Subject: Overhead spray boom for chrysanthemum houses

We fit out greenhouses for flower growers. They want an overhead boom that travels along a bay by itself, waters or sprays the crop, and leaves the paths free. We expect to sell 60 a year.

It runs on the two overhead heating pipes: 51 mm outside diameter, 3.0 m apart, centres 3.27 m above the bed. They hang from the roof trusses, and hangers can go where you need them. Bays are 8.0 m clear between posts and up to 90 m long. Supply a 6 m track section per side with hangers and end stops; longer tracks repeat its middle. Half-inch water at 10 bar and mains power are available only at the front gable.

The boom must wet a 7.5 m width and travel at up to 0.5 m/s. It needs a fine spray of at least 10 l/min and a heavier watering of at least 14 l/min. The nozzles must follow the crop from 0.5 to 1.2 m above the bed, make that whole change within 25 s, and hang straight and level to 20 mm. Ten round trips a day should need no attention. Growers also dose fertiliser at 0.5 to 1.5 % and change the mix between beds; none of it may return to the supply (EN 1717).

The house is warm, wet and full of fertiliser. People work in the beds, so the machine must stop before the boom pushes anyone. The roof allows 350 kg for the machine with its 6 m of track.

We aim at a selling price near €18,000. Our works has foundry and moulding suppliers, presses, machining, tube and sheet work, forging, welding, printing and coating within reach.

---

## What the bay asks for

The dry machine is estimated at 216 kg. The hose holds 13 kg of water, the spray pipes 5 kg and the concentrate can 20 kg, so I size for 255 kg, or 2,500 N. That is 625 N on each of four wheels; I allow 900 N for uneven loading. The wet boom is about 400 N. The hard cases are an end stop hit at 0.5 m/s and one trolley stuck while the other drives. The second isn't worked out: 350 N, where one side's wheels slip, twists the frame with 1,050 Nm, which posts, pins and beam have to bear.

## Choices at 90 m

| Question | Chosen | Alternative, and why it loses |
|---|---|---|
| Water | Hose reel on the machine | A reel at the gable drags the hose through every support on each run |
| Power | Batteries, charged at the front end | 700 W at 24 V is 29 A. Through 2 × 90 m of 2.5 mm² copper (1.26 Ω) it would lose 37 V; at mains voltage a live cable would travel over wet beds |
| Dosing | On the machine | At the gable, 13 l of old mix stays in the hose: over a minute at 12 l/min |
| Lift | Rope hoist, two racked guide rods | Two 5 mm lead screws need 336 rpm for 0.7 m in 25 s, with open threads in fertiliser |
| Travel | A motor on each trolley | With one motor, a 160 N hose pull on the far rail gives 480 Nm of skew |

## Passing the hangers without leaving the pipe

The pipe hooks come in from the right on both rails, so both posts stand left of their rail. The trolleys are then nearly alike instead of mirrored, which saves jigs and serves the price. End plates reach over the pipe, and 8 mm keepers reach under it. Between them 41 mm stays open: enough for the hook, too little for the 51 mm pipe.

Hooks stand 2,750 mm apart. Two 900 N wheels, 597 mm apart at mid-span, bend the 3.2 mm wall pipe with 900 × 1,077 mm = 969 Nm, or 179 MPa. S235 yields at 235 MPa, too near over people's heads, so the pipe is S355. At a hook, 1,900 N acts 72 mm beside its bar: 137 Nm. With the direct pull, a 20 mm bar would see about 220 MPa on the inside of its 40 mm bend, and S235 bar this thick yields at 225 MPa. The hook is therefore 25 mm bar, at about 120 MPa: still the track's thinnest margin. It takes 2.5 mm of the room beside the trolleys. The first hook of each batch is load-tested at 2,850 N, 1.5 times its load.

The beam is 50 × 100 × 3 tube. With all 2,500 N at the middle of 3.0 m it sees 1,875 Nm, about 117 MPa at the section weakened by the reel's bolt holes. Grade 304 yields near 205 MPa.

## Driving both sides in step

Each 180 W motor gives 0.57 Nm × 25 × 0.7 = 10 Nm. On 80 mm treads the pair pushes 500 N at 120 rpm, or 0.5 m/s. Acceleration takes 255 kg × 0.5 m/s² = 128 N, the hose up to 160 N, and rolling about 100 N at an assumed 4 %: 388 N in all.

Two chains drive both wheels of each trolley. The wheel overhangs its near bearing by 37 mm, and the bearings are 86 mm apart, so 900 N becomes 1,290 N on a 6204, well within its rating. A switch on each trolley counts the hooks and lets the controller square the gantry.

At the track's end, 32 J meets two 400 N buffers. Even against 500 N of drive, 32 / 300 = 107 mm of their 150 mm stroke is used. The drivers' current limit must hold the drive there: at 700 N, where the wheels slip, 320 mm would be needed. The buffers' 800 N act about 1.2 m above the estimated centre of mass. For a moment one wheel of each trolley carries 625 + 800 × 1.2 / (2 × 0.597) = 1,430 N, and the keepers hold the other down.

## Lowering a 7.3 m boom level

The hoist's gear bears 60 Nm, which is about 950 N on the 62 mm rope radius. It lifts at 54 mm/s. The rope carries the weight near the middle; a rack on each rod meshes with a pinion on one cross shaft. If 50 N hangs on the boom's end, the shaft carries 1.5 Nm and twists by 0.4 mm at the racks.

The 50 mm carrier would droop an estimated 39 mm at its ends. Two 1° bends, 600 mm either side of the middle, raise them by that much. Slotted forks join rods and carrier, so bending does not wedge the rods in their bushes.

## Laying and lifting the hose

The hose has a 13 mm bore. A 19 mm bore would hang 15 kg more water from the roof and need a larger reel. The reel takes 16 turns in 5 layers, 99 m. A full 90 m track uses about 91 m.

The hose lies in cradles under the right rail's hooks. A level sheave lifts it out and turns it, and a larger one leads it down to the reel, where a self-reversing screw lays it 19 mm per turn. The reel's 26 Nm pulls 163 N on the first layer and 110 N on the last. Its gear can run backwards, so the hose can draw it round.

## Water and wires

Water passes a strainer, a 5 bar reducing valve and a type CA backflow preventer before the doser, then a 3 bar regulator. The hose loses an estimated 4.2 bar at 16 l/min, so 5.8 bar arrives. Fifteen 0.8 l/min tips stand at 500 mm and ten 1.6 l/min tips at 750 mm; a motor valve chooses the line.

The concentrate can holds 20 l, as ten trips at 0.5 m/s take up to 14.4 l at 1.5 %; 6 l would last only up to 0.6 %. It is 740 mm long but only 150 mm deep, to stay inside the rear trip wire, and is filled in place. Full, it weighs 23 kg with its tray. One 60 × 5 mm strap would see 144 MPa, so it lies on two, at 72 MPa.

The batteries have their own vented bay. Most cables run along the beam's rear face and up the posts. A spiral cable and a hose in a conduit loop follow the boom.

## Pieces for sixty machines

| Family | Material | Process and its demand on shape |
|---|---|---|
| Pipes, hooks, shoes | S235 (pipes S355), painted | Sawn, bent or laser-cut, then welded |
| Beam, posts, carrier, rods | 304 tube | Sawn and jig-drilled; ferrules stop bolts crushing the tubes |
| Plates, covers | 304, 1.5 to 15 mm | Laser-cut, some folded |
| Axles | 303 | Turned |
| Wheels; pinions and bushes | PA6; acetal | Turned, hobbed or milled |
| Reel flanges | 304, 1.5 mm | Spun over one former |
| Hoist housing | A356 | Sand cast, 3° draft; rim and motor pad milled |
| Racks, bearing housings, saddles | 6061-T6 | Machined, anodised |
| Cabinet, control box | 5052, 2 mm | Laser-cut, folded, coated |
| Pinion guards | PA12 | Printed; 120 a year do not repay a mould |

Gearmotors, bearings, chains, valves, doser, nozzles and batteries are bought.

## Building and servicing it overhead

Frame, trolleys, reel stand and boom are welded first. The trolleys are lifted over the pipes and set down, and the keepers are fitted from below. The beam is screwed and pinned to the posts. Reel, cabinets and plumbing follow; the boom is pinned to its rods last. Bearing housings slide 8 mm to tension their chains. The main valve and a shut-off valve isolate the doser for service.

## Check against the brief

| Target | Verdict |
|---|---|
| 51 mm pipes, 3.0 m apart | Met: 53 mm wheel grooves, 3,000 mm apart |
| 6 m of track a side | Met: 6,000 mm of pipe, three hooks, two buffered ends; joints for longer tracks have to be drawn |
| Paths free | Met on the ground. The raised machine's lowest edge is 1.36 m above the bed: the buyer has to say whether people must pass under it |
| 8.0 m bay | Met: 7.34 m over the end valves |
| 7.5 m wetted | Met by nozzle pitch; spread to be tested |
| 90 m bay | Met: about 8 m of hose to spare |
| 0.5 m/s | Met at rated motor speed |
| 10 and 14 l/min | 12 and 16 by tip rating; hose loss to be tested |
| Nozzles at 0.5 to 1.2 m | Met: 0.40 to 1.40 m |
| Change within 25 s | Met: 0.7 m takes 13 s |
| Straight and level to 20 mm | To be tested; the camber is set by hand |
| Ten round trips | Energy to be tested: about 300 of 790 Wh. Dosing met at 0.5 m/s: ten trips use 720 l at 12 l/min or 960 l at 16 l/min, and 960 l at 1.5 % takes 14.4 l of the can's 20 l. Missed with that mix below 0.36 m/s, where the can runs dry: the buyer has to name the slowest speed, to size the can |
| Dosing at 0.5 to 1.5 % | Met: doser covers 0.2 to 2 %; the mix is changed by hand, with over 2 l of the old one still in the pipes |
| EN 1717 | Missed for mixes above fluid category 3, where type CA ends; they need a higher class of protection at the gable: a break tank with an air gap, and a 10 bar pump behind it; the tank's size, the pump's control and the price of both have to be worked out |
| Warm, wet house | Stainless, plastics and coated metal; life to be tested |
| Stop before the boom pushes | To be tested for the boom: trip wires 300 mm out; about 100 mm to stop. Missed for people bent low: the wires run about 125 mm above the tips, and nothing stops a boom that sinks onto someone. Missed for the frame's hoist motor and can |
| 350 kg | Not shown: an estimated 280 kg with track, about 318 kg filled, or 337 kg with 19 kg of heating water in the track's pipes. The 13 kg left must also carry the frame's trip wires and the second rope; the whole has to be weighed |
| €18,000 | Not costed: parts and labour have to be priced before release; like trolleys, stock tube and few tools serve it |

The trip wires protect only the boom. They must come down to the lower edge of the height sensor's frame, 40 mm below the tips, and a stop for the sinking boom has to be worked out. The hoist motor, about 1.8 m above the bed, reaches 336 mm forward, past the wire; the can's straps end only 29 mm inside the rear one. People work there, so the frame needs trip wires of its own, at least 200 mm beyond both: twice the estimated stopping distance. Their arms must clear the boom's wires as it rises, yet hold the rear wire below the can, 1.5 m above the bed. Their switches need a way into the stop loop, as the sensor hub's ports are all taken. A single rope is simple, but if it parts the boom falls until its rod caps land. It needs a second rope with its own end fittings, able to hold the boom alone, on a wider drum. The drum, its housing and the way in which the ropes share the load have to be worked out.

Open points, not yet in the model that follows:

- Release waits for the frame's trip wires, the boom's lower wires and its stop when sinking, the second rope and the break tank; also for the track's joints, the stuck trolley's load on the frame, the weighing and the costing.

design.py (build123d, millimetres) builds the pieces and their assembly, and ends with product, the parts list, where each made piece names the folder of its shop programs. Its other words: bodies: what moves as one, the first standing still; joins: how the copies of a body hold; joints: a tree, each at 0 in the pose drawn; stops: copies that meet at the end of a range; couples: gears, screws, belts and cables; followers: pushed along until they touch; cables: drawn only; order: each copy with the way it comes from, and how far; show: about six seconds of the product at work; stands: false if it is held, hung or bolted down; mounted: what a wall, door or bench holds; yearly: how many are made in a year; spec: the ratings, loads, sizes and flows of such a product; drives: what moves each axis; tools: tool points with their payload. Part 1 of 6:

FILE: design.py
"""Twin-rail greenhouse spray boom: two driven trolleys, a rope-hoisted nozzle boom and a driven hose reel with level winder."""
import math
from collections import namedtuple

from build123d import *


RIGHT, LEFT, BACK, FRONT, UP, DOWN = (1, 0, 0), (-1, 0, 0), (0, 1, 0), (0, -1, 0), (0, 0, 1), (0, 0, -1)
SIDES = (-1, 1)
Drill = namedtuple("Drill", "at along d depth thread pitch", defaults=(0, 0))  # thread: the tapped length
Section = namedtuple("Section", "w h wall")  # box tube; its corners have a radius of 1.5 walls
PITCH = {3: 0.5, 4: 0.7, 5: 0.8, 6: 1, 8: 1.25, 10: 1.5, 12: 1.75}  # ISO metric coarse
CLEAR = {3: 3.2, 4: 4.5, 5: 5.5, 6: 6.6, 8: 9, 12: 13.5, 14: 15}
G_HALF, G_HALF_PITCH, G_HALF_L, WATER_BORE = 21, 1.814, 12, 13  # half-inch pipe thread: ISO 7-1 R and Rp on the fittings, ISO 228 G at the swivel and the feed
GUARD_T, BOX_T, SHEET_T, PLATE_T, STOUT_T, HEAVY_T, KING_T = 1.5, 2, 3, 5, 8, 10, 15
TAPPING_PILOT, RIVET_NUT = 3.3, {3: 5, 4: 6, 6: 9, 8: 11}  # a rivet nut's hole by its thread
FERRULE_D, FERRULE_WALL, FERRULE_HOLE = 12, 1.5, 12.2  # round an M8 bolt, so that it does not crush the tube that it crosses


def ferrule_holes(start, way, across):
    """An M8 bolt's way through a tube; the near wall is opened for the ferrule, which seats on the far one."""
    return [Drill(start, way, CLEAR[8], across), Drill(start, way, FERRULE_HOLE, 5)]


# Heights count from the lowest edge of the raised boom. The gantry hangs from the roof, and the crop bed lies about 1360 further down.
CARRIER_Z = 191
BEAM_Z = CARRIER_Z + 400

GAUGE, RAIL_Z, RAIL_D, RAIL_WALL = 3000, BEAM_Z + 1320, 51, 3.2
RAIL_L, RAIL_Y, HOOK_PITCH = 6000, 140, 2750
HOOK_D, HOOK_BEND, HOOK_REACH, SHOE_X, SHOE_Z = 25, 40, 72, (-8, 14), (-53, -15)
HOOK_THREAD = 40  # M24, for the clamp on the roof truss
HOOK_PATH = [(0, 345), (0, 180), (HOOK_REACH, 100), (HOOK_REACH, -(RAIL_D + HOOK_D) / 2), (SHOE_X[1], -(RAIL_D + HOOK_D) / 2)]
BUFFER_D, BUFFER_PITCH, BUFFER_L, BUFFER_OUT, BUFFER_STROKE, BUFFER_PAD = 25, 1.5, 210, 95, 150, 15
# The paid-out hose lies in an open cradle under every hook of the right rail, and sags 28 between two; the trolley lays it in and lifts it out
HOSE_D, HOSE_X, HOSE_LIFTED = 19, -24, -60
HOSE_CRADLE_D, HOSE_CRADLE_R, HOSE_CRADLE_Z, HOSE_CRADLE_LIP = 8, 27, -102, 16
HOSE_RESTING = HOSE_CRADLE_Z - HOSE_CRADLE_R + (HOSE_CRADLE_D + HOSE_D) / 2
DOCK_Y, DOCK_Z, DOCK_T, DOCK_SCREWS, DOCK_ARM_H = (120, 380), 136, 12, (160, 320), 24  # charging contacts, from the left rail's front end

# Trolley, measured from the middle of its rail
POST_X, POST = -80, Section(40, 60, 2)
POST_BOLT_DROP = 150  # the left post's lifting point
TROLLEY, TROLLEY_L = Section(40, 80, 2), 800
WHEEL_D, TREAD_D, WHEEL_W, GROOVE_R = 100, 80, 50, 26.5
AXLE_Z = (RAIL_D + TREAD_D) / 2
CHAIN_PITCH, CHAIN_ROLLER, CHAIN_H, CHAIN_IN, CHAIN_W, TOOTH_W = 12.7, 8.5, 11, 7.8, 13, 7.2  # ISO 606 08B-1
SMALL_TEETH, LARGE_TEETH, SPROCKET_L, TOOTH_AT = 14, 28, 30, 5.6
FRONT_SPAN, REAR_SPAN = 30 * CHAIN_PITCH, 17 * CHAIN_PITCH
WHEELBASE = FRONT_SPAN + REAR_SPAN
DRIVE_Y, MOTOR_DROOP = FRONT_SPAN - WHEELBASE / 2, 20
AXLE_D, BEARING_D, BEARING_W, BEARING_SEAT = 20, 47, 14, 46.98  # bearing 6204 in an N7 seat
HOUSING_D, HOUSING_BORE, HOUSING_L, HOUSING_X = 56, 41, 100, -30
HOUSING_FLANGE_D, HOUSING_FLANGE_T, HOUSING_BOLT, TAKE_UP = 102, 14, (35, 27), 8  # each housing slides in slots, to set its own chain's slack
HOUSING_FLANGE_Z = POST_X + TROLLEY.w / 2 - HOUSING_X + HOUSING_L
HOUSING_BOLTS = [(s * HOUSING_BOLT[0], s * HOUSING_BOLT[1]) for s in SIDES]  # along the rail, and up
HOUSING_BOLT_SLOTS = ((1, CLEAR[8]), (-1, FERRULE_HOLE))  # in the tube's inner and outer wall; a ferrule slides with each bolt
HOUSING_HOLES = [Drill((-z, y, HOUSING_FLANGE_Z + HOUSING_FLANGE_T), DOWN, 8, HOUSING_FLANGE_T, HOUSING_FLANGE_T) for y, z in HOUSING_BOLTS]
COLLAR_D, RING_SEAT_D, WHEEL_SEAT_D, SPACER_D, SPACER_WALL, RING_L = 26, 19.98, 19.95, 25, 2, 3
HOUSING_SEAT, SPACER_L = HOUSING_D + 0.2, HOUSING_L - 2 * BEARING_W
SPROCKET_X = HOUSING_X - HOUSING_L - RING_L
AXLE_ENDS = (SPROCKET_X - SPROCKET_L + 1, WHEEL_W / 2 - 1)
KEY_W, KEY_L, KEYWAY_DEPTH, HUB_KEYWAY = 6, 22, 3.5, 12.8  # DIN 6885 for a 20 shaft
AXLE_KEYS = (0, SPROCKET_X - SPROCKET_L / 2)
AXLE_HOLES = [Drill((0, 0, z), way, 8, 22, 16) for z, way in zip(AXLE_ENDS, (UP, DOWN))]
GUARD_X, GUARD_LAP, CHANNEL_IN = -175, -72, TROLLEY.h + 0.4  # inner face of guards and motor bracket; how far they lap the tube
BRACKET_L, BRACKET_BOLT, BRACKET_BOLT_X, BRACKET_BORE = 110, 35, -86, 30
GEARBOX_W, GEARBOX_BOLTS, WORM_OFFSET = 71, (56, 40), 40
GUARDS = {"front": (-352, DRIVE_Y - BRACKET_L / 2 - 1), "rear": (352, DRIVE_Y + BRACKET_L / 2 + 1)}  # closed and open end
GUARD_SCREWS, GUARD_SCREW_X = {"front": (-250, -40), "rear": (170, 250)}, -82
KEEPER_Y, KEEPER_W, KEEPER_Z, KEEPER_TIP, KEEPER_BOLT, KEEPER_BEND = 376, 40, -24.5, -12, 20, 12
# The end plates reach over the rail and down its far side; between that horn and the keeper's tip 41 stay open, so the 51 pipe is caught all round
HORN_X, HORN_Z, BRIDGE_Z = (27, 48), -12, (31, 72)
ROLLER_X, ROLLER_D, ROLLER_L, ROLLER_BORE, ROLLER_HUB, SHOULDER_L = -35, 18, 39.6, 10.1, (12, 3), 40
KEEPER_HOLES = [Drill((ROLLER_X, 0, KEEPER_Z), DOWN, 8, STOUT_T, STOUT_T)]
SENSOR_AT = (-165, -22)
HOOK_SWITCH_X, HOOK_SWITCH_Z, HOOK_SWITCH_T, HOOK_SWITCH_SCREWS = (13.5, 53.5), 55, 12, (21.5, 37.5)  # it passes each rail hook at 6
END_PLATE_HOLES = [Drill((x, HOOK_SWITCH_Z, STOUT_T), DOWN, 4, STOUT_T, STOUT_T) for x in HOOK_SWITCH_SCREWS]
COLLECTOR_L, COLLECTOR_SCREW = 44, 16
COLLECTOR_Y = (COLLECTOR_L - TROLLEY_L) / 2
TROLLEY_HOLES = [
    *[hole for s in SIDES for k in SIDES for hole in ferrule_holes((-TROLLEY.w / 2, s * KEEPER_Y, k * KEEPER_BOLT), RIGHT, TROLLEY.w)],
    *[hole for s in SIDES for hole in ferrule_holes((BRACKET_BOLT_X - POST_X, DRIVE_Y + s * BRACKET_BOLT, TROLLEY.h / 2), DOWN, TROLLEY.h)],
    *[Drill((GUARD_SCREW_X - POST_X, y, TROLLEY.h / 2), DOWN, TAPPING_PILOT, 5) for ys in GUARD_SCREWS.values() for y in ys],
    *[Drill((0, COLLECTOR_Y + s * COLLECTOR_SCREW, TROLLEY.h / 2), DOWN, TAPPING_PILOT, 5) for s in SIDES]]
SHEAVE_YAW, SHEAVE_D, SHEAVE_W, SHEAVE_BORE, SHEAVE_ROOT = 25, 225, 34, 16.2, 190
SHEAVE_HUB, SHEAVE_GROOVE_R, SHEAVE_ROLLER = 50, 11, -150
HOSE_ROLLER_D, HOSE_WAIST, HOSE_GROOVE_R = 40, 23, 11
TURN_D, TURN_ROOT, TURN_Y, SHEAVE_SPAN = 160, 120, -410, 195  # a level sheave lifts the hose from its cradles and turns it into the large one's plane
TURN_R, SHEAVE_R = [(root + HOSE_D + 1) / 2 for root in (TURN_ROOT, SHEAVE_ROOT)]  # of the hose's middle
SHELF_Z, PACKER_Y = HOSE_LIFTED + SHOULDER_L / 2, -225

# Frame
BEAM, ROD_X = Section(50, 100, 3), 1705
BEAM_TOP, BEAM_BOTTOM, BEAM_FACE = BEAM_Z + BEAM.h / 2, BEAM_Z - BEAM.h / 2, BEAM.w / 2
SLEEVE, SLEEVE_L, SLEEVE_Y = Section(40, 60, 3), 388, 5
BEAM_L = 2 * ROD_X - SLEEVE.w
BRACE_D, BRACE_RUN, COLLAR_RIM, COLLAR_DROP, COLLAR_PLAY = 12, 205, 5, 226, 0.3
DRAIN_X = 1455  # holes that let condensate out of the beam
PEDESTAL_BASE, PEDESTAL_TOP, PEDESTAL_H, PEDESTAL_Y, PEDESTAL_DEPTH = 295, 164, 110, 14, 140
PAD_H, PAD_D, PAD_TOP_D, PAD_FOOT_D, PAD_RIM, PAD_BOLT, BLOCK_L, BLOCK_W, BLOCK_X = 30, 140, 80, 90, 8, 58, 140, 80, -40
FOOT_X, FOOT_W, BOSS_H = (-106, 28), 84, 80
FOOT_Z = (BEAM_TOP + PEDESTAL_H + KING_T + PAD_H, BEAM_TOP + KING_T + PAD_H)  # left, right
POST_TOP = RAIL_Z + AXLE_Z - TROLLEY.h / 2
POST_L = [POST_TOP - z - HEAVY_T for z in FOOT_Z]
POST_HOLES = [Drill((0, -POST.h / 2, POST_L[0] - POST_BOLT_DROP), BACK, RIVET_NUT[8], 5)]
KING_X, DOWEL_D, DOWEL_Y = (6, -26), 10, 29  # at each foot two screws carry the machine, and two spring pins take the trolley's twist
DOWEL_L = HEAVY_T + PAD_H + KING_T


def dowel_holes(t):
    return [Drill((0, s * DOWEL_Y, t), DOWN, DOWEL_D, t) for s in SIDES]


KING_HOLES = [*[Drill((x, 0, KING_T), DOWN, 12, KING_T, KING_T) for x in KING_X], *dowel_holes(KING_T)]
PEDESTAL_HOLES = KING_HOLES + [Drill((s * PAD_BOLT, 0, KING_T), DOWN, 8, KING_T, KING_T) for s in SIDES]
BLOCK_HOLES = [*[Drill((x, 0, PAD_H), DOWN, CLEAR[12], PAD_H) for x in KING_X], *dowel_holes(PAD_H)]
PAD_HOLES = BLOCK_HOLES + [Drill((s * PAD_BOLT, 0, PAD_RIM), DOWN, CLEAR[8], PAD_RIM) for s in SIDES]
RANGER_AT, RANGER_SCREW = (-12, -66), 18
LAMP_X, ANTENNA_X = 723, -378
BEAM_CLIPS_X, POST_CLIP_DROPS, BEAM_CLIP_L, POST_CLIP_L = (-1380, -1080, -780, 780, 1030, 1280), (250, 550, 850), 63, 38

# Lift
STROKE_DOWN, STROKE_UP = 1000, 10
ROD, PLUG_W, PLUG_L, CAP_W = Section(25, 25, 2), 20.8, HEAVY_T, 32
BUSH_L, BUSH_FLANGE, BUSH_PLAY, BUSH_EASE, BUSH_CORNER, BUSH_NOTCH, BUSH_SCREW = 22, 6, 0.4, 0.25, 3.2, 19, 12
MODULE, PINION_TEETH, PINION_W, BACKLASH, RACK_W, RACK_TEETH = 2, 28, 18, 0.2, 16, 183
PINION_R, RACK_PITCH = MODULE * PINION_TEETH / 2, math.pi * MODULE
RACK_L, RACK_LINE = RACK_TEETH * RACK_PITCH, ROD.h / 2 + RACK_W - MODULE
LEVEL_Y, LEVEL_Z, LEVEL_D, LEVEL_WALL, LEVEL_L = RACK_LINE + PINION_R, BEAM_Z - 90, 16, 2, 3470
RACK_Z = LEVEL_Z - 12.5 * RACK_PITCH
RACK_SCREWS, RACK_PINS = [[(gap + 0.5) * RACK_PITCH for gap in gaps] for gaps in (range(3, RACK_TEETH, 44), (8, 174))]  # each lies in a tooth gap
RACK_SEAT, RACK_COUNTERBORE, RACK_PIN_D = 8, 6, 4
PINION_HUB_D, PINION_HUB_L, PINION_NOSE_D, PINION_NOSE_L, PINION_BORE, PINION_PIN = 35, 100, 26, 15.6, 16.1, 60
SHIM_T = 3  # a pack of 0 to 6 at each pinion's nose takes up what the welded frame is long or short
PINION_HOLES = [Drill((0, PINION_HUB_D / 2, -PINION_PIN), FRONT, 5, PINION_HUB_D)]
LEVEL_HOLES = [Drill((s * (ROD_X - PINION_PIN), LEVEL_D / 2, 0), FRONT, 5, LEVEL_D) for s in SIDES]
PLAIN_BUSH_D, LEVEL_HANGER_X, WINDOW = 18, 570, (25, 50, 5)
CHEEK_STUD_DROPS, CHEEK_STUD_L, CHEEK_STUD_HOLE = (35, 80), 16, 8.5
LIFT_SWITCH_Z = (LEVEL_Z - 79, LEVEL_Z + 86)  # the rack's ends leave them 10 before the upper stop and 15 before the lower
PINION_GUARD_SCREWS = [(s * 12.5, s * 42) for s in SIDES]
SLEEVE_HOLES = [
    *[Drill((0, -SLEEVE.h / 2, z), BACK, CLEAR[4], 5) for z in (-BUSH_SCREW, BUSH_SCREW - SLEEVE_L)],
    *[Drill((x, SLEEVE.h / 2, LEVEL_Z + z - BEAM_TOP), FRONT, 3, 5, 5) for x, z in PINION_GUARD_SCREWS],
    *[Drill((0, SLEEVE.h / 2, z - BEAM_TOP), FRONT, 12, 6, 6, 1) for z in LIFT_SWITCH_Z]]
BUSH_HOLES = [Drill((0, SLEEVE_Y - SLEEVE.h / 2 + SLEEVE.wall, -BUSH_SCREW), BACK, 4, 10, 10)]
PLUG_HOLES = [Drill((0, 0, 0), DOWN, 8, PLUG_L, PLUG_L)]
HOIST_X, HOIST_Z, HOIST_DEPTH, HOIST_WALL, HOIST_RIM, HOIST_DRAFT = -100, BEAM_Z - 130, 85, 8, 9, 3
HOIST_OUTLINE = [(-66, 104, 30), (80, 104, 26), (106, 30, 60), (94, -122, 26), (30, -122, 24), (14, -104, 30), (-68, -98, 70), (-110, -30, 70), (-104, 44, 70)]
HOIST_LUGS, LUG_D = [(-74, 105), (82, 105), (-30, -110), (-116, 0)], 26
HOIST_SPIGOT, HOIST_PCD, ROPE_D, ROPE_OUT, ROPE_HOLE, ROPE_TURNS = 50, 75, 4, 48, 24, 5  # IEC B14 bolt circle
DRUM_D, DRUM_FLANGE, DRUM_L, DRUM_CHEEK, DRUM_AT = 120, 144, 46, 5, 20
ROPE_R = (DRUM_D + ROPE_D) / 2
ROPE_BUFFER_D, ROPE_BUFFER_L = 40, 16
DRUM_HOLES = [Drill((ROPE_R + 1, 0, 0), UP, 4.5, DRUM_CHEEK + 2)]
HOIST_PLATE_HOLES = [Drill((x, y, STOUT_T), DOWN, 6, STOUT_T, STOUT_T) for x, y in HOIST_LUGS]

# Boom
CARRIER_D, CARRIER_WALL, CARRIER_L = 50, 2, 5620
CAMBER_X, CAMBER_ANGLE = 600, 1  # two bends raise the free carrier's ends by the 39 that they droop on the rope
SADDLE_W, SADDLE_H = 32, 21
# Each rod is pinned to the carrier in a fork, so that the carrier's bending does not prise it in its bushes
ROD_FORK_W, ROD_FORK_IN, ROD_FORK_UP, ROD_FORK_DOWN, ROD_FORK_SLOT = 32, CARRIER_D + 1, 28, 16, 6
ROD_Z, ROD_TOP = CARRIER_Z + ROD_FORK_UP + PLATE_T, BEAM_TOP + BUSH_FLANGE + STROKE_DOWN
ROD_HOLES = [Drill((0, ROD.h / 2, RACK_Z - ROD_Z + z), FRONT, d, 5) for zs, d in ((RACK_SCREWS, RIVET_NUT[3]), (RACK_PINS, RACK_PIN_D)) for z in zs]
KNOB_X, CABLE_TIES_X = 1770, (-2765, -2095, -1400, -780, 158, 244)
HANGERS_X = (-2790, -2120, -805, 80, 1230, 2120, 2790)
CLAMP_H, CLAMP_W, CLAMP_L = 20, 30, 80  # DIN 3015-3 twin clamp
PIPE_Z, PIPE_Y, PIPE_D, PIPE_WALL, OUTLET_D = CARRIER_Z - CARRIER_D / 2 - SADDLE_H - CLAMP_H, 22.5, 20, 1.5, 7
SPRAY_X, WATER_X = [500 * k for k in range(-7, 8)], [750 * k + 375 for k in range(-5, 5)]
SPRAY_TURNED, WATER_TURNED = (2000,), (-2625, -1125)  # bodies whose diaphragm looks to the right
FRONT_FEED_X, FRONT_FEED_L, REAR_FEED_X, REAR_FEED_L, SOCKET_L = 187, 178, -227, 80, 25
PIPE_END = 3620
TRIP_X, TRIP_Y, TRIP_ARM_W, TRIP_SCREW, TRIP_RISE = 3570, 300, 30, 15, 15  # trip wires run before and behind the whole boom, further out than it needs to stop
PIPES = {"front left": (-PIPE_END, FRONT_FEED_X - FRONT_FEED_L / 2 + SOCKET_L, SPRAY_X), "front right": (FRONT_FEED_X + FRONT_FEED_L / 2 - SOCKET_L, PIPE_END, SPRAY_X),
         "rear left": (-PIPE_END, REAR_FEED_X - REAR_FEED_L / 2 + SOCKET_L, WATER_X), "rear right": (REAR_FEED_X + REAR_FEED_L / 2 - SOCKET_L, PIPE_END, WATER_X)}
PIPE_HOLES = {name: [Drill((x - a, 0, -PIPE_D / 2), UP, OUTLET_D, 5) for x in stations if a < x < b] for name, (a, b, stations) in PIPES.items()}
TIES_X = (-3080, -2730, -1605, -1450, 1580, 3045)
CARRIER_HOLES = [*[hole for x in HANGERS_X for hole in ferrule_holes((x, 0, CARRIER_D / 2), DOWN, CARRIER_D)],
                 *[Drill((s * ROD_X, -CARRIER_D / 2, 0), BACK, FERRULE_HOLE, CARRIER_D) for s in SIDES], *[Drill((s * KNOB_X, 0, CARRIER_D / 2), DOWN, RIVET_NUT[8], 5) for s in SIDES]]
DECK_X, DECK_Y, LINE_VALVE_X, LINE_VALVE_SCREWS = (330, 650), (-15, 72), 600, [(-22, 48), (22, 48)]
FRAME_X, FRAME_Y, FRAME_W, FRAME_H, FRAME_BAR, SONAR_Z, SONAR_SCREW = 418, 65, 158, CARRIER_Z + CARRIER_D / 2, 20, CARRIER_Z - 40, 30
CONDUIT_D, CONDUIT_EYE, CONDUIT_Y, CONDUIT_TOP, CONDUIT_LOW = 26, 32, 55, (1100, BEAM_Z - 145), (840, CARRIER_Z + 75)
TIP_DROP = 58

# Reel, measured from the middle of its axis
REEL_X, REEL_Z, REEL_W = 235, BEAM_Z + 362, 306
FLANGE_D, FLANGE_STEP_D, FLANGE_HOLE, FLANGE_STEP, FLANGE_RIM = 530, 355, 245, 6, 20
FLANGE_PATH = [(FLANGE_HOLE / 2, GUARD_T / 2), (FLANGE_STEP_D / 2 - 4, GUARD_T / 2), (FLANGE_STEP_D / 2 + 4, FLANGE_STEP), (FLANGE_D / 2 - GUARD_T / 2, FLANGE_STEP), (FLANGE_D / 2 - GUARD_T / 2, FLANGE_RIM)]
FLANGE_BEND = 5
CORE_D, CORE_GAP, TIE_R, TIE_COUNT, TIE_L, WEB_Y, WEB_D = 300, 0.4, 138, 6, 325, 85, 296.6  # core and webs
TIE_POINTS = [(TIE_R * math.cos(k * math.tau / TIE_COUNT), TIE_R * math.sin(k * math.tau / TIE_COUNT)) for k in range(TIE_COUNT)]
FLANGE_HOLES = [Drill((x, y, GUARD_T), DOWN, CLEAR[8], GUARD_T) for x, y in TIE_POINTS]
HOSE_TURNS, HOSE_LAYERS = 16, 5  # 100 m
REEL_SHAFT_D, JOURNAL_D, JOURNAL_AT, REEL_SPROCKET_AT, REEL_KEY_W, REEL_KEYWAY = 30, 25, 145, 217, 8, 4
SHAFT_END, THREAD_END, THREAD_RELIEF, RISER_Y, RISER_D, RISER_WALL = REEL_SPROCKET_AT + SPROCKET_L, 265, 4, 120, 16, 1.5
RISER_FROM, RISER_SEAT = REEL_SHAFT_D / 2 - 4, RISER_D + 0.1
ELBOW_D, ELBOW_R, ELBOW_L = 21, CORE_D / 2 + 13, 45
REEL_SHAFT_HOLES = [Drill((0, -REEL_SHAFT_D / 2, RISER_Y), BACK, 12, REEL_SHAFT_D / 2)]
HEAD_Y, UNIT_BOLTS, UNIT_HOLE, UNIT_FLANGE, UNIT_TURN = 181, 99, 16, 13, 60  # bearing unit UCFL205 to JIS B 1559, for M14 bolts
GASKET_T, GASKET_GAP = 2, 1.6  # free, and as the swivel's rotor squeezes it
LEG, LEG_ANGLE, LEG_X, LEG_TOP, LEG_BOLTS_Z = Section(40, 20, 2), 14, 70, 35, (5, -74)
LEG_Y, LEG_FOOT = HEAD_Y + PLATE_T + LEG.h / 2, BEAM_TOP + HEAVY_T - REEL_Z
LEG_L, LEG_SLOPE = (LEG_TOP - LEG_FOOT) / math.cos(math.radians(LEG_ANGLE)), math.tan(math.radians(LEG_ANGLE))
LEG_HOLES = [Drill((0, -LEG.h / 2, (z - LEG_FOOT) / math.cos(math.radians(LEG_ANGLE))), BACK, FERRULE_HOLE, LEG.h) for z in LEG_BOLTS_Z]
SKID_X, SKID_W, SKID_L, SKID_BOLT = LEG_X - LEG_FOOT * LEG_SLOPE, 52, 424, 11
SKID_HOLES = [Drill((0, s * SKID_BOLT, HEAVY_T), DOWN, CLEAR[8], HEAVY_T) for s in SIDES]
HEAD_BOLTS = [(s * (LEG_X - z * LEG_SLOPE), z) for s in SIDES for z in LEG_BOLTS_Z]
UNIT_POINTS = [(s * UNIT_BOLTS / 2 * math.cos(math.radians(UNIT_TURN)), s * UNIT_BOLTS / 2 * math.sin(math.radians(UNIT_TURN))) for s in SIDES]
WINDER_X, WINDER_BAR, WINDER_BAR_D, WINDER_D, WINDER_NUT_L = 27 * CHAIN_PITCH - 0.4, 40, 12, 25, 40  # the lightly loaded chain has its slack from these centres
WINDER_BAR_HOLES = [Drill((0, 0, s * HEAD_Y), (0, 0, -s), 6, 20, 15) for s in SIDES]
WINDER_ROLLERS, WINDER_SCREWS = [(66, -49), (87, -85.5)], [(22, 10), (22, -10)]
COVER_Y, COVER_DEPTH, COVER_R, COVER_CUT, COVER_POSTS = SHAFT_END + 2.5, 38, 60, 27, (150, 230)
HEAD_HOLES = [Drill((x, 0, PLATE_T), DOWN, 5, PLATE_T, PLATE_T) for x in COVER_POSTS]
STANDOFF_D, STANDOFF_WALL = 12, 2.5
REEL_SPAN, REEL_CHAIN_ANGLE, REEL_MOTOR_LEAN, REEL_GEARBOX_W, REEL_GEARBOX_PCD = 386.3, 41, 20, 55, 56
REEL_DRIVE = (-REEL_SPAN * math.cos(math.radians(REEL_CHAIN_ANGLE)), -REEL_SPAN * math.sin(math.radians(REEL_CHAIN_ANGLE)))
MOTOR_PLATE_Y, DRIVE_POSTS, SWIVEL_SCREW, SWIVEL_SPACER, CHAIN_TAKE_UP = LEG_Y + LEG.h / 2, (100, 190), 32, 20, 4
DRIVE_POST_POINTS = [(REEL_DRIVE[0] * (1 - s / REEL_SPAN), REEL_DRIVE[1] * (1 - s / REEL_SPAN)) for s in DRIVE_POSTS]
MOTOR_PLATE_HOLES = [Drill((x, z, PLATE_T), DOWN, 5, PLATE_T, PLATE_T) for x, z in DRIVE_POST_POINTS]

# Cabinets
CABINET_X, CABINET_W, CABINET_H, CABINET_DEPTH, LID_DEPTH, LID_GAP, SEAL_GAP = -750, 764, 278, 197, 25, 1, 2
CABINET_Z = BEAM_BOTTOM - CABINET_H / 2
CABINET_BOLTS, LID_SCREW_Z, LID_SCREW_IN = (-300, 0, 300), 90, 13
BATTERY, BATTERY_GAP, BATTERY_BAR_Z = (195, 130, 165), 18, 0  # foam blocks stand in the gaps, and take up the batteries' tolerance and swelling
BATTERY_X = [BOX_T - CABINET_W / 2 + (k + 1) * BATTERY_GAP + (k + 0.5) * BATTERY[0] for k in (0, 1)]
BATTERY_GAPS_X = [BATTERY_X[0] + (k - 0.5) * (BATTERY[0] + BATTERY_GAP) for k in (0, 1, 2)]
BATTERY_SCREWS = (BATTERY_GAPS_X[0] + 1, BATTERY_GAPS_X[2] - 1)
BATTERY_PAD, BATTERY_PAD_GAP = (380, 15, 6), 4
PARTITION_X, PARTITION_GLANDS = BATTERY_GAPS_X[2] + BATTERY_GAP / 2, [(105, 87), (105, 130)]  # it shuts the batteries off from the switchgear
AIR_SLOT, AIR_SLOTS_X, AIR_SLOTS_Z = (44, 5), (-330, -270, -50), 122  # 6.4 cm2 low and as much high in the batteries' bay, where EN 62485-2 asks 4.4
DIN_X, DIN_Z, DIN_L, DIN_SCREW = 220, 40, 300, 140  # EN 60715 rail 35 x 7.5
FUSE_X, CONTACTOR_X, DRIVERS_X, TERMINALS_X, MINDER_X = 98, 126, (163, 199, 235, 271), 320, 360
DOCK_GLAND_X, ISOLATOR_AT = 130, (96, -110)
GLANDS_X = (*DRIVERS_X, TERMINALS_X, DOCK_GLAND_X)
GLAND_Z, GLAND_HOLE, FLOOR_Y, BREATHERS_X, CHARGE_X = -80, 16.2, -160, (-200, -125), 110
CLINCH_HOLE, STANDOFF_HOLE = 8.7, 4.2
VENT_AT = (220, 116)
BOX_X, BOX_Z, BOX_W, BOX_H, BOX_DEPTH = 420, BEAM_Z - 182, 215, 165, 86
BOX_Y, BOX_SCREWS, BOX_LID_SCREW = -BEAM_FACE - PLATE_T, [(-50, 62), (50, 62)], 45
BOX_GLANDS, BOX_SIDE_GLAND = [(-40, -58), (40, -58)], (-20, 48)
STOP_AT, MODE_AT, BUTTON_HOLE = (-80, -7), (-80, 39), 22.3
BOARD_AT, BOARD_W, BOARD_H, BOARD_T, BOARD_SCREWS, BOARD_LIFT = (0, 17), 184, 112, 1.6, (176, 102), 12
CONNECTORS = {"control": (-30, -10), "hub": (40, -10), "range": (76, -37), "stop": (-66, -42), "mode": (-62, 38)}  # on the board
BOX_HANGER_HOLES = [Drill((x, y, PLATE_T), DOWN, 5, PLATE_T, PLATE_T) for x, y in BOX_SCREWS]
HUB_X, HUB_Z, HUB_L, HUB_PORTS, HUB_PORT_PITCH = 80, BEAM_Z - 30, 264, 10, 22

# Water line: the middle of each fitting and half its length
INLET_Y, INLET_Z, MAIN_VALVE_X, MAIN_VALVE_SCREW = -60, BEAM_Z - 5, 232, 30
LINE_Y, LINE_Z = -90, BEAM_Z - 125
LINE = {"end tee": (770, 28), "filter": (848, 50), "ball valve": (952, 54), "left tee": (1053, 26), "regulator": (1131, 52),
        "air valve": (1208, 25), "doser": (1295, 62), "nipple": (1445, 100), "right tee": (1559, 26)}
LINE_NECK, LINE_CLIP_W, LINE_BRACKET_W, LINE_BRACKET_SLOT = 21, 16, 40, 16  # the run hangs by two plain necks in clips, whose studs slide in slots
LINE_BRACKETS_X = (LINE["left tee"][0] - LINE["left tee"][1] - LINE_NECK / 2, LINE["right tee"][0] + LINE["right tee"][1] + LINE_NECK / 2)
CAN_X, CAN_Y, CAN_Z, CAN = 1010, 185, BEAM_Z - 450, (740, 150, 250)
CRADLE_W, CRADLE_X, TRAY_LIP = 60, 220, 30  # two cradles, each so far from the can's middle
BEAM_SEATS_M8 = [Drill((x, 0, BEAM.h / 2), DOWN, RIVET_NUT[8], 5) for x in (LAMP_X, ANTENNA_X)]
BEAM_SEATS_M6 = [*[Drill((MAIN_VALVE_X, -BEAM_FACE, INLET_Z - BEAM_Z + s * MAIN_VALVE_SCREW), BACK, RIVET_NUT[6], 5) for s in SIDES],
                 *[Drill((HUB_X + s * (HUB_L / 2 - 8), BEAM_FACE, HUB_Z - BEAM_Z), FRONT, RIVET_NUT[6], 5) for s in SIDES]]
BEAM_HOLES = [
    *[hole for s in SIDES for k in SIDES for hole in ferrule_holes((REEL_X + s * SKID_X, k * SKID_BOLT, -BEAM.h / 2), UP, BEAM.h)],
    *[hole for x in CABINET_BOLTS for hole in ferrule_holes((CABINET_X + x, 0, BEAM.h / 2), DOWN, BEAM.h)],
    *[Drill((s * DRAIN_X, 0, -BEAM.h / 2), UP, 6, 5) for s in SIDES], *BEAM_SEATS_M8, *BEAM_SEATS_M6]


# ---------------------------------------------------------------- features that many pieces share

def at(x, y, z, way=UP, turn=0):
    """A place whose z axis points that way, turned about it."""
    tilt = {UP: (0, 0, 0), DOWN: (180, 0, 0), RIGHT: (0, 90, 0), LEFT: (0, -90, 0), FRONT: (90, 0, 0), BACK: (-90, 0, 0)}[way]
    return Pos(x, y, z) * Rot(*tilt) * Rot(0, 0, turn)


def polar(r, degrees):
    return r * math.cos(math.radians(degrees)), r * math.sin(math.radians(degrees))


def outline(corners, holes=(), plane=Plane.XY):
    """A sketch through corners (x, y) or (x, y, radius), less round holes (x, y, d)."""
    if sum(a[0] * b[1] - b[0] * a[1] for a, b in zip(corners, [*corners[1:], corners[0]])) < 0:
        corners = corners[::-1]
    with BuildSketch(plane) as sketch:
        Polygon(*[c[:2] for c in corners], align=None)
        for x, y, r in (c for c in corners if len(c) == 3):
            fillet(sketch.vertices().sort_by_distance((x, y, 0))[0], r)
        for x, y, d in holes:
            with Locations((x, y)):
                Circle(d / 2, mode=Mode.SUBTRACT)
    return sketch.sketch


def rectangle(x0, x1, y0, y1, r=0):
    return [(x, y, r) if r else (x, y) for x, y in ((x0, y0), (x1, y0), (x1, y1), (x0, y1))]


def beside(path, offset):
    """The corners of a path, moved to its left."""
    ways = [(Vector(b) - Vector(a)).normalized() for a, b in zip(path, path[1:])]
    normals = [Vector(-w.Y, w.X) for w in ways]
    mitres = [(m + n) / (1 + m.dot(n)) for m, n in zip([normals[0], *normals], [*normals, normals[-1]])]
    return [(x + m.X * offset, y + m.Y * offset) for (x, y), m in zip(path, mitres)]


def bent(path, t, r):
    """The corners of a strip of thickness t about a path, with inside bend radius r."""
    lefts = [(Vector(b) - Vector(a)).cross(Vector(c) - Vector(b)).Z > 0 for a, b, c in zip(path, path[1:], path[2:])]
    left, right = beside(path, t / 2), beside(path, -t / 2)
    left[1:-1] = [(*p, r if turn else r + t) for p, turn in zip(left[1:-1], lefts)]
    right[1:-1] = [(*p, r + t if turn else r) for p, turn in zip(right[1:-1], lefts)]
    return right + left[::-1]


def turned(profile, mode=Mode.ADD):
    """Revolves corners (diameter, z) about Z."""
    revolve(outline([(c[0] / 2, *c[1:]) for c in profile], plane=Plane.XZ), Axis.Z, mode=mode)


def barrel(d, start, way, length, mode=Mode.ADD, sides=0):
    """A cylinder, or a prism of so many sides and that width across flats."""
    with BuildSketch(Plane(start, z_dir=way)) as section:
        if sides:
            RegularPolygon(d / 2, sides, major_radius=False)
        else:
            Circle(d / 2)
    extrude(section.sketch, length, mode=mode)


def bore(d, start, way, length):
    barrel(d, start, way, length, Mode.SUBTRACT)


def block(x0, x1, y0, y1, z0, z1, r=0, mode=Mode.ADD):
    extrude(outline(rectangle(x0, x1, y0, y1, r), plane=Plane.XY.offset(z0)), z1 - z0, mode=mode)


def drill(holes):
    for hole in holes:
        bore(hole.d, hole.at, hole.along, hole.thread or hole.depth)
        if 0 < hole.thread < hole.depth:
            bore(hole.d - (hole.pitch or PITCH[hole.d]), hole.at, hole.along, hole.depth)


def tube(d, wall, start, way, length):
    barrel(d, start, way, length)
    bore(d - 2 * wall, start, way, length)


def box_section(size, plane=Plane.XY):
    with BuildSketch(plane) as section:
        RectangleRounded(size.w, size.h, 1.5 * size.wall)
        RectangleRounded(size.w - 2 * size.wall, size.h - 2 * size.wall, 0.5 * size.wall, mode=Mode.SUBTRACT)
    return section.sketch


def key_slot(w, plane):
    with BuildSketch(plane) as slot:
        SlotOverall(KEY_L, w)
    return slot.sketch


def slots(points, length, width, plane=Plane.XY):
    """Slots along the plane's x; length is that between the centres of their ends."""
    with BuildSketch(plane) as sketch:
        with Locations(*points):
            SlotCenterToCenter(length, width)
    return sketch.sketch


def folded(corners, t, heights, closed=False):
    """A flat on z = 0 with a wall folded up on each edge that has a height; corners are those of the walls' inner faces, anticlockwise."""
    count, r = len(corners), t
    ways = [(Vector(corners[(k + 1) % count]) - Vector(corners[k])).normalized() for k in range(count)]
    inward = [Vector(-w.Y, w.X) for w in ways]
    flat = []
    for k in range(count):
        m, n, a, b = inward[k - 1], inward[k], r * bool(heights[k - 1]), r * bool(heights[k])
        flat.append(Vector(corners[k]) + Vector(a * n.Y - b * m.Y, b * m.X - a * n.X) / m.cross(n).Z)
    extrude(outline([(p.X, p.Y) for p in flat]), t)
    for k, height in enumerate(heights):
        if height:
            plane, length = Plane(flat[k], x_dir=-inward[k], z_dir=-ways[k]), (flat[(k + 1) % count] - flat[k]).length
            plane = plane if plane.y_dir.Z > 0 else Plane(flat[k], x_dir=-inward[k], z_dir=ways[k])
            first, last = (t * bool(heights[n % count] and not closed) for n in (k - 1, k + 1))  # reliefs between neighbouring bends
            section = outline(bent([(-t, t / 2), (r + t / 2, t / 2), (r + t / 2, height)], t, r), plane=plane)
            extrude(section.moved(Pos(ways[k] * first)), length - first - last, dir=ways[k])
            if closed:  # the walls reach on to meet at the corners
                wall = outline(rectangle(r, r + t, r + t, height), plane=plane).moved(Pos(-ways[k] * (r - 0.2)))
                extrude(wall, length + 2 * (r - 0.2), dir=ways[k])


def pitch_radius(teeth):
    return CHAIN_PITCH / 2 / math.sin(math.pi / teeth)


# ---------------------------------------------------------------- ferrules

def ferrule(length):
    with BuildPart() as spacer:
        tube(FERRULE_D, FERRULE_WALL, (0, 0, -length), UP, length)
    return spacer.part


def make_trolley_ferrule():
    return ferrule(TROLLEY.w - TROLLEY.wall)


def make_bracket_ferrule():
    return ferrule(TROLLEY.h - TROLLEY.wall)


def make_beam_ferrule():
    return ferrule(BEAM.h - BEAM.wall)


def make_carrier_ferrule():
    return ferrule(round(CARRIER_D / 2 + math.sqrt((CARRIER_D / 2 - CARRIER_WALL) ** 2 - (FERRULE_D / 2) ** 2), 1))


def make_fork_ferrule():
    """The rod's fork is clamped on it, and the carrier rocks on it."""
    return ferrule(ROD_FORK_IN)


def make_leg_ferrule():
    """It passes both walls, so that all four legs are alike."""
    return ferrule(LEG.h)


def make_reel_ferrule():
    return ferrule(REEL_W)


# ---------------------------------------------------------------- track

def make_rail():
    with BuildPart() as rail:
        tube(RAIL_D, RAIL_WALL, (0, -RAIL_L / 2, 0), BACK, RAIL_L)
    return rail.part


def make_rail_hook():
    with BuildPart() as hook:
        with BuildLine(Plane.XZ) as path:
            FilletPolyline(*HOOK_PATH, radius=HOOK_BEND)
        with BuildSketch(Plane.XY.offset(HOOK_PATH[0][1])):
            Circle(HOOK_D / 2)
        sweep(path=path.wire())
    return hook.part


def make_rail_shoe():
    with BuildPart() as shoe:
        extrude(outline([(SHOE_X[0], SHOE_Z[0], 4), (SHOE_X[1], SHOE_Z[0]), (SHOE_X[1], SHOE_Z[1]), (SHOE_X[0], SHOE_Z[1])], [(0, 0, RAIL_D)]), HEAVY_T)
    return shoe.part


def make_hose_cradle():
    near, far = [(HOSE_X + s * HOSE_CRADLE_R, HOSE_CRADLE_Z) for s in (1, -1)]
    with BuildPart() as cradle:
        with BuildLine(Plane.XZ) as path:
            Line((near[0], SHOE_Z[0]), near)
            ThreePointArc(near, (HOSE_X, HOSE_CRADLE_Z - HOSE_CRADLE_R), far)
            Line(far, (far[0], HOSE_CRADLE_Z + HOSE_CRADLE_LIP))
        with BuildSketch(Plane.XY.offset(SHOE_Z[0])), Locations((near[0], 0)):
            Circle(HOSE_CRADLE_D / 2)
        sweep(path=path.wire())
    return cradle.part


RAIL_END_TOP = 92
RAIL_END_HOLES = [Drill((POST_X, AXLE_Z, HEAVY_T), DOWN, BUFFER_D, HEAVY_T, HEAVY_T, BUFFER_PITCH), Drill((HOSE_X, HOSE_RESTING, HEAVY_T), DOWN, G_HALF, HEAVY_T, HEAVY_T, G_HALF_PITCH)]


def make_rail_end():
    """It carries the buffer and the water inlet, and is the end switch's target; the heating pipe goes on at its middle hole."""
    low = HOSE_RESTING - 22
    corners = [(-185, -42, 10), (HOSE_X - 22, -42, 12), (HOSE_X - 22, low, 14), (HOSE_X + 22, low, 14), (HOSE_X + 22, -36, 8), (32, -30, 10), (32, 28, 10),
               (POST_X + 22, RAIL_END_TOP, 10), (POST_X - 22, RAIL_END_TOP, 10), (-125, 10, 20), (-185, 0, 10)]
    with BuildPart() as plate:
        extrude(outline(corners, [(0, 0, 21.5)]), HEAVY_T)
        drill(RAIL_END_HOLES)
    return plate.part


DOCK_ARM_HOLES = [Drill((y, DOCK_Z + DOCK_T, HEAVY_T / 2), BACK, 5, 16, 12) for y in DOCK_SCREWS]


def make_dock_arm():
    """It stands on the rail's end plate, and reaches out over the trolley."""
    low, end = DOCK_Z + DOCK_T, DOCK_SCREWS[1] + 20
    corners = [(-HEAVY_T, RAIL_END_TOP), (0, RAIL_END_TOP), (0, RAIL_END_TOP - 10), (16, RAIL_END_TOP - 10), (30, low, 15), (end, low), (end, low + DOCK_ARM_H, 8), (-HEAVY_T, low + DOCK_ARM_H, 15)]
    with BuildPart() as arm:
        extrude(outline(corners), HEAVY_T)
        drill(DOCK_ARM_HOLES)
    return arm.part


# ---------------------------------------------------------------- trolleys

def housing_slots(y, bolt_width):
    """The slots for one bearing housing and its two bolts."""
    return [slots([(y, 0)], TAKE_UP, HOUSING_SEAT, Plane.YZ), slots([(y + u, v) for u, v in HOUSING_BOLTS], TAKE_UP, bolt_width, Plane.YZ)]


def make_trolley_tube():
    with BuildPart() as frame:
        extrude(box_section(TROLLEY, Plane.XZ), TROLLEY_L / 2, both=True)
        for s in SIDES:
            for side, bolt_width in HOUSING_BOLT_SLOTS:
                for sketch in housing_slots(s * WHEELBASE / 2, bolt_width):
                    extrude(sketch, side * TROLLEY.w, mode=Mode.SUBTRACT)
        drill(TROLLEY_HOLES)
    return frame.part


def end_plate(tab=(), holes=()):
    """It closes the trolley's tube, meets the buffer, and hooks over the rail."""
    inner, outer, top, low = POST_X + TROLLEY.w / 2, POST_X - TROLLEY.w / 2, AXLE_Z + TROLLEY.h / 2, AXLE_Z - TROLLEY.h / 2
    horn = [(inner + 4, low), (inner + 12, BRIDGE_Z[0], 8), (HORN_X[0], BRIDGE_Z[0], 12), (HORN_X[0], HORN_Z, 2), (HORN_X[1], HORN_Z, 10), (HORN_X[1], BRIDGE_Z[1], 8), (-20, BRIDGE_Z[1], 20)]
    with BuildPart() as plate:
        extrude(outline([(inner, top, 6), (outer, top, 3), *(tab or [(outer, low, 3)]), *horn], holes), STOUT_T)
        drill(END_PLATE_HOLES)
    return plate.part


def make_trolley_end():
    outer, low, (x, z) = POST_X - TROLLEY.w / 2, AXLE_Z - TROLLEY.h / 2, SENSOR_AT
    return end_plate([(outer, low - 7, 6), (x - 18, z + 14, 10), (x - 18, z - 18, 12), (x + 12, z - 18, 14), (outer + 24, low - 14, 12)], [(x, z, 18.5)])


def make_right_trolley_end():
    return end_plate()


def make_bearing_housing():
    low, high = HOUSING_FLANGE_Z, HOUSING_FLANGE_Z + HOUSING_FLANGE_T
    with BuildPart() as housing:
        turned([(BEARING_D + 1, 0), (HOUSING_D - 1, 0), (HOUSING_D, 0.5), (HOUSING_D, low), (HOUSING_FLANGE_D, low), (HOUSING_FLANGE_D, high), (HOUSING_D, high),
                (HOUSING_D, HOUSING_L - 0.5), (HOUSING_D - 1, HOUSING_L), (BEARING_D + 1, HOUSING_L),
                (BEARING_SEAT, HOUSING_L - 0.5), (BEARING_SEAT, HOUSING_L - BEARING_W), (HOUSING_BORE, HOUSING_L - BEARING_W),
                (HOUSING_BORE, BEARING_W), (BEARING_SEAT, BEARING_W), (BEARING_SEAT, 0.5)])
        drill(HOUSING_HOLES)
    return housing.part


def make_axle():
    a, b = AXLE_ENDS
    with BuildPart() as axle:
        turned([(0, a), (RING_SEAT_D - 2, a), (RING_SEAT_D, a + 1), (RING_SEAT_D, HOUSING_X), (COLLAR_D, HOUSING_X), (COLLAR_D, -WHEEL_W / 2),
                (WHEEL_SEAT_D, -WHEEL_W / 2), (WHEEL_SEAT_D, b - 1), (WHEEL_SEAT_D - 2, b), (0, b)])
        for z in AXLE_KEYS:
            extrude(key_slot(KEY_W, Plane((AXLE_D / 2 - KEYWAY_DEPTH, 0, z), x_dir=UP, z_dir=RIGHT)), KEY_W, mode=Mode.SUBTRACT)
        drill(AXLE_HOLES)
    return axle.part


def make_bearing_spacer():
    with BuildPart() as spacer:
        tube(SPACER_D, SPACER_WALL, (0, 0, 0), UP, SPACER_L)
    return spacer.part


def make_axle_ring():
    with BuildPart() as ring:
        tube(SPACER_D, SPACER_WALL, (0, 0, 0), UP, RING_L)
    return ring.part


def groove(root_d, r):
    with BuildSketch(Plane.XZ) as section:
        with Locations((root_d / 2 + r, 0)):
            Circle(r)
    revolve(section.sketch, Axis.Z, mode=Mode.SUBTRACT)


def make_wheel():
    h = WHEEL_W / 2
    with BuildPart() as wheel:
        turned([(AXLE_D, -h), (WHEEL_D - 2, -h), (WHEEL_D, 1 - h), (WHEEL_D, h - 1), (WHEEL_D - 2, h), (AXLE_D, h)])
        groove(TREAD_D, GROOVE_R)
        block(0, HUB_KEYWAY, -KEY_W / 2, KEY_W / 2, -h, h, mode=Mode.SUBTRACT)
    return wheel.part


def channel_corners(y0, y1):
    return rectangle(-CHANNEL_IN / 2, CHANNEL_IN / 2, y0, y1)


def gearbox_points():
    """The gearbox's four screws as (y, z) from its output shaft."""
    (c, s), (a, b) = polar(1, -MOTOR_DROOP), GEARBOX_BOLTS
    return [((i * a * c - k * b * s) / 2, (i * a * s + k * b * c) / 2) for i in SIDES for k in SIDES]


BRACKET_HOLES = [Drill((-z, y, 0), UP, 6, STOUT_T, STOUT_T) for y, z in gearbox_points()]


def make_motor_bracket():
    with BuildPart() as bracket:
        extrude(outline(channel_corners(-BRACKET_L / 2, BRACKET_L / 2), [(0, 0, BRACKET_BORE)]), STOUT_T)
        drill(BRACKET_HOLES)
    return bracket.part


def make_bracket_arm():
    root, end, half = GUARD_X - SHEET_T, GUARD_LAP, BRACKET_BOLT + 12  # it narrows to pass the post
    corners = [(root, -BRACKET_L / 2), (end - 45, -BRACKET_L / 2), (end - 35, -half), (end, -half, 6), (end, half, 6), (end - 35, half), (end - 45, BRACKET_L / 2), (root, BRACKET_L / 2)]
    with BuildPart() as arm:
        extrude(outline(corners, [(BRACKET_BOLT_X, s * BRACKET_BOLT, CLEAR[8]) for s in SIDES]), SHEET_T)
    return arm.part


def chain_guard(which):
    short, long = POST_X - TROLLEY.w / 2 - GUARD_X, GUARD_LAP - GUARD_X + GUARD_T
    with BuildPart() as guard:
        folded(channel_corners(*sorted(GUARDS[which])), GUARD_T, (short, short, 0, long) if which == "front" else (0, short, short, long))
        for y in GUARD_SCREWS[which]:
            bore(4.5, (0, y, GUARD_SCREW_X - GUARD_X + GUARD_T), LEFT, TROLLEY.h)
    return guard.part


def make_front_guard():
    return chain_guard("front")


def make_rear_guard():
    return chain_guard("rear")


def make_keeper():
    x, z = POST_X + (TROLLEY.w + STOUT_T) / 2, KEEPER_Z - STOUT_T / 2
    with BuildPart() as keeper:
        extrude(outline(bent([(x, AXLE_Z + KEEPER_BOLT + 14), (x, z), (KEEPER_TIP, z)], STOUT_T, KEEPER_BEND), plane=Plane.XZ), KEEPER_W / 2, both=True)
        for s in SIDES:
            bore(CLEAR[8], (x - STOUT_T, 0, AXLE_Z + s * KEEPER_BOLT), RIGHT, 2 * STOUT_T)
        drill(KEEPER_HOLES)
    return keeper.part


def make_guide_roller():
    hub, rise = ROLLER_HUB
    with BuildPart() as roller:
        turned([(ROLLER_BORE, 0), (hub, 0), (ROLLER_D, rise), (ROLLER_D, ROLLER_L - 1), (ROLLER_D - 2, ROLLER_L), (ROLLER_BORE, ROLLER_L)])
    return roller.part


def make_hose_roller():
    h = ROLLER_L / 2
    with BuildPart() as roller:
        turned([(ROLLER_BORE, -h), (HOSE_ROLLER_D - 2, -h), (HOSE_ROLLER_D, 1 - h), (HOSE_ROLLER_D, h - 1), (HOSE_ROLLER_D - 2, h), (ROLLER_BORE, h)])
        groove(HOSE_WAIST, HOSE_GROOVE_R)
    return roller.part

def hose_sheave(d, root):
    h, hub, centre = SHEAVE_W / 2, ROLLER_L / 2, root + 2 * SHEAVE_GROOVE_R
    with BuildPart() as sheave:
        turned([(SHEAVE_BORE, -hub), (SHEAVE_HUB, -hub), (SHEAVE_HUB, -h), (d - 2, -h), (d, 1 - h), (d, -SHEAVE_GROOVE_R), (centre, -SHEAVE_GROOVE_R),
                (centre, SHEAVE_GROOVE_R), (d, SHEAVE_GROOVE_R), (d, h - 1), (d - 2, h), (SHEAVE_HUB, h), (SHEAVE_HUB, hub), (SHEAVE_BORE, hub)])
        groove(root, SHEAVE_GROOVE_R)
    return sheave.part


def make_sheave():
    return hose_sheave(SHEAVE_D, SHEAVE_ROOT)


def make_turning_sheave():
    return hose_sheave(TURN_D, TURN_ROOT)


TURN_AT = Vector(HOSE_X - TURN_R, TURN_Y, HOSE_LIFTED)
SHEAVE_AT = TURN_AT + Vector(polar(TURN_R, 90 - SHEAVE_YAW)) + Vector(polar(SHEAVE_SPAN, 180 - SHEAVE_YAW)) - Vector(0, 0, SHEAVE_R)
SHEAVE_ARM_HOLES = [Drill((x, 0, STOUT_T), DOWN, d, STOUT_T, STOUT_T) for x, d in ((0, 12), (SHEAVE_ROLLER, 8))]


def make_sheave_arm():
    top = SHELF_Z - SHEAVE_AT.Z
    corners = [(SHEAVE_ROLLER - 14, -14, 12), (12, -14, 14), (84, top), (50, top), (-8, 14, 8), (SHEAVE_ROLLER - 14, 14, 12)]
    with BuildPart() as arm:
        extrude(outline(corners), STOUT_T)
        drill(SHEAVE_ARM_HOLES)
    return arm.part


SHELF_HOLES = [Drill((TURN_AT.X, TURN_AT.Y, HEAVY_T), DOWN, 12, HEAVY_T, HEAVY_T)]


def make_sheave_shelf():
    """It hangs on the packer, and carries the turning sheave and the large sheave's arm."""
    near, back = POST_X + POST.w / 2 + 4, PACKER_Y + POST.h / 2 + 4
    corners = [(near, back, 4), (near - POST.w - 8, back, 6), (-215, -290, 8), (-212, -316, 8), (-125, -345, 30), (TURN_AT.X - 18, TURN_Y - 18, 14), (TURN_AT.X + 18, TURN_Y - 18, 14),
               (TURN_AT.X + 22, -300, 30), (near, back - POST.h - 12, 8)]
    with BuildPart() as shelf:
        extrude(outline(corners), HEAVY_T)
        drill(SHELF_HOLES)
    return shelf.part


def make_shelf_packer():
    return post(AXLE_Z - TROLLEY.h / 2 - SHELF_Z - HEAVY_T)


def post(length, holes=()):
    with BuildPart() as upright:
        extrude(box_section(POST), length)
        drill(holes)
    return upright.part


def make_left_post():
    return post(POST_L[0], POST_HOLES)


def make_right_post():
    return post(POST_L[1])


def make_post_foot():
    with BuildPart() as foot:
        extrude(outline(rectangle(*FOOT_X, -FOOT_W / 2, FOOT_W / 2, 6), [*[(x, 0, CLEAR[12]) for x in KING_X], (POST_X, 0, 12)]), HEAVY_T)
        drill(dowel_holes(HEAVY_T))
    return foot.part


def make_foot_boss():
    with BuildPart() as boss:
        extrude(box_section(Section(TROLLEY.h, TROLLEY.w, TROLLEY.wall)), BOSS_H)
    return boss.part


# ---------------------------------------------------------------- frame

def make_beam():
    with BuildPart() as beam:
        extrude(box_section(BEAM, Plane.YZ), BEAM_L / 2, both=True)
        drill(BEAM_HOLES)
    return beam.part


def make_sleeve():
    with BuildPart() as sleeve:
        extrude(box_section(SLEEVE), -SLEEVE_L)
        w, h, r = WINDOW
        extrude(outline(rectangle(-w / 2, w / 2, LEVEL_Z - BEAM_TOP - h / 2, LEVEL_Z - BEAM_TOP + h / 2, r), plane=Plane.XZ), -SLEEVE.h, mode=Mode.SUBTRACT)
        drill(SLEEVE_HOLES)
    return sleeve.part


BRACE_L = BRACE_RUN * math.sqrt(2)


def make_brace():
    with BuildPart() as brace:
        barrel(BRACE_D, (0, 0, -BRACE_L), UP, 2 * BRACE_L)
        for s in SIDES:
            split(bisect_by=Plane((0, 0, s * BRACE_L / 2), z_dir=(-1, 0, s)), keep=Keep.BOTTOM)
    return brace.part


def make_sleeve_collar():
    """It stiffens the sleeve's wall under the brace's foot."""
    w, h = SLEEVE.w / 2 + COLLAR_PLAY, SLEEVE.h / 2 + COLLAR_PLAY
    with BuildPart() as collar:
        block(-w - COLLAR_RIM, w + COLLAR_RIM, -h - COLLAR_RIM, h + COLLAR_RIM, 0, PLATE_T, 9)
        block(-w, w, -h, h, 0, PLATE_T, 4, Mode.SUBTRACT)
    return collar.part


def make_pedestal_side():
    with BuildPart() as side:
        extrude(outline([(-PEDESTAL_BASE / 2, 0), (PEDESTAL_BASE / 2, 0), (PEDESTAL_TOP / 2, PEDESTAL_H), (-PEDESTAL_TOP / 2, PEDESTAL_H)]), PLATE_T)
    return side.part


def make_pedestal_top():
    with BuildPart() as top:
        extrude(outline(rectangle(-PEDESTAL_TOP / 2, PEDESTAL_TOP / 2, -PEDESTAL_DEPTH / 2, PEDESTAL_DEPTH / 2, 50)), KING_T)
        drill(PEDESTAL_HOLES)
    return top.part


def make_pivot_pad():
    with BuildPart() as pad:
        turned([(0, 0), (PAD_D, 0), (PAD_D, PAD_RIM), (PAD_FOOT_D, PAD_RIM), (PAD_TOP_D, PAD_H), (0, PAD_H)])
        drill(PAD_HOLES)
    return pad.part


SEAT_HOLES = KING_HOLES + [Drill((RANGER_AT[0] + s * RANGER_SCREW, RANGER_AT[1], KING_T), DOWN, CLEAR[5], KING_T) for s in SIDES]


def make_post_seat():
    with BuildPart() as seat:
        extrude(outline([(-112, 18, 5), (-112, -18, 5), (-48, -18, 5), (-48, -88, 8), (40, -88, 8), (40, 42, 20), (-24, 42, 8), (-48, 18, 8)]), KING_T)
        drill(SEAT_HOLES)
    return seat.part


def make_pivot_block():
    with BuildPart() as pivot:
        block(BLOCK_X - BLOCK_L / 2, BLOCK_X + BLOCK_L / 2, -BLOCK_W / 2, BLOCK_W / 2, 0, PAD_H)
        drill(BLOCK_HOLES)
    return pivot.part


BUSH_SEAT = [Drill((0, 0, PLATE_T), DOWN, PLAIN_BUSH_D, PLATE_T)]


def make_cheek():
    """The play on its studs sets the pinion's backlash."""
    top, studs = BEAM_TOP - LEVEL_Z - 10, [(SLEEVE_Y - LEVEL_Y, BEAM_TOP - LEVEL_Z - drop, CHEEK_STUD_HOLE) for drop in CHEEK_STUD_DROPS]
    with BuildPart() as cheek:
        extrude(outline([(-LEVEL_Y - 18, top, 4), (-LEVEL_Y - 18, 40, 6), (-40, -20, 10), (20, -20, 18), (20, 20, 18), (-26, top, 4)], studs), PLATE_T)
        drill(BUSH_SEAT)
    return cheek.part


HANGER_SEAT = [Drill((0, 0, STOUT_T), DOWN, PLAIN_BUSH_D, STOUT_T)]


def make_shaft_hanger():
    face, low, top = BEAM_FACE - LEVEL_Y, BEAM_BOTTOM - LEVEL_Z + 2, BEAM_Z - LEVEL_Z - 12
    with BuildPart() as hanger:
        extrude(outline([(face, top), (face, low), (-18, 26, 6), (-18, -18, 14), (18, -18, 14), (18, 20, 10), (face + 14, top, 4)]), STOUT_T)
        drill(HANGER_SEAT)
    return hanger.part


def make_line_bracket():
    with BuildPart() as bracket:
        block(-LINE_BRACKET_W / 2, LINE_BRACKET_W / 2, -16, 15 - LINE_Y, 0, PLATE_T, 6)
        extrude(slots([(0, 0)], LINE_BRACKET_SLOT, CLEAR[8]), PLATE_T, mode=Mode.SUBTRACT)
    return bracket.part
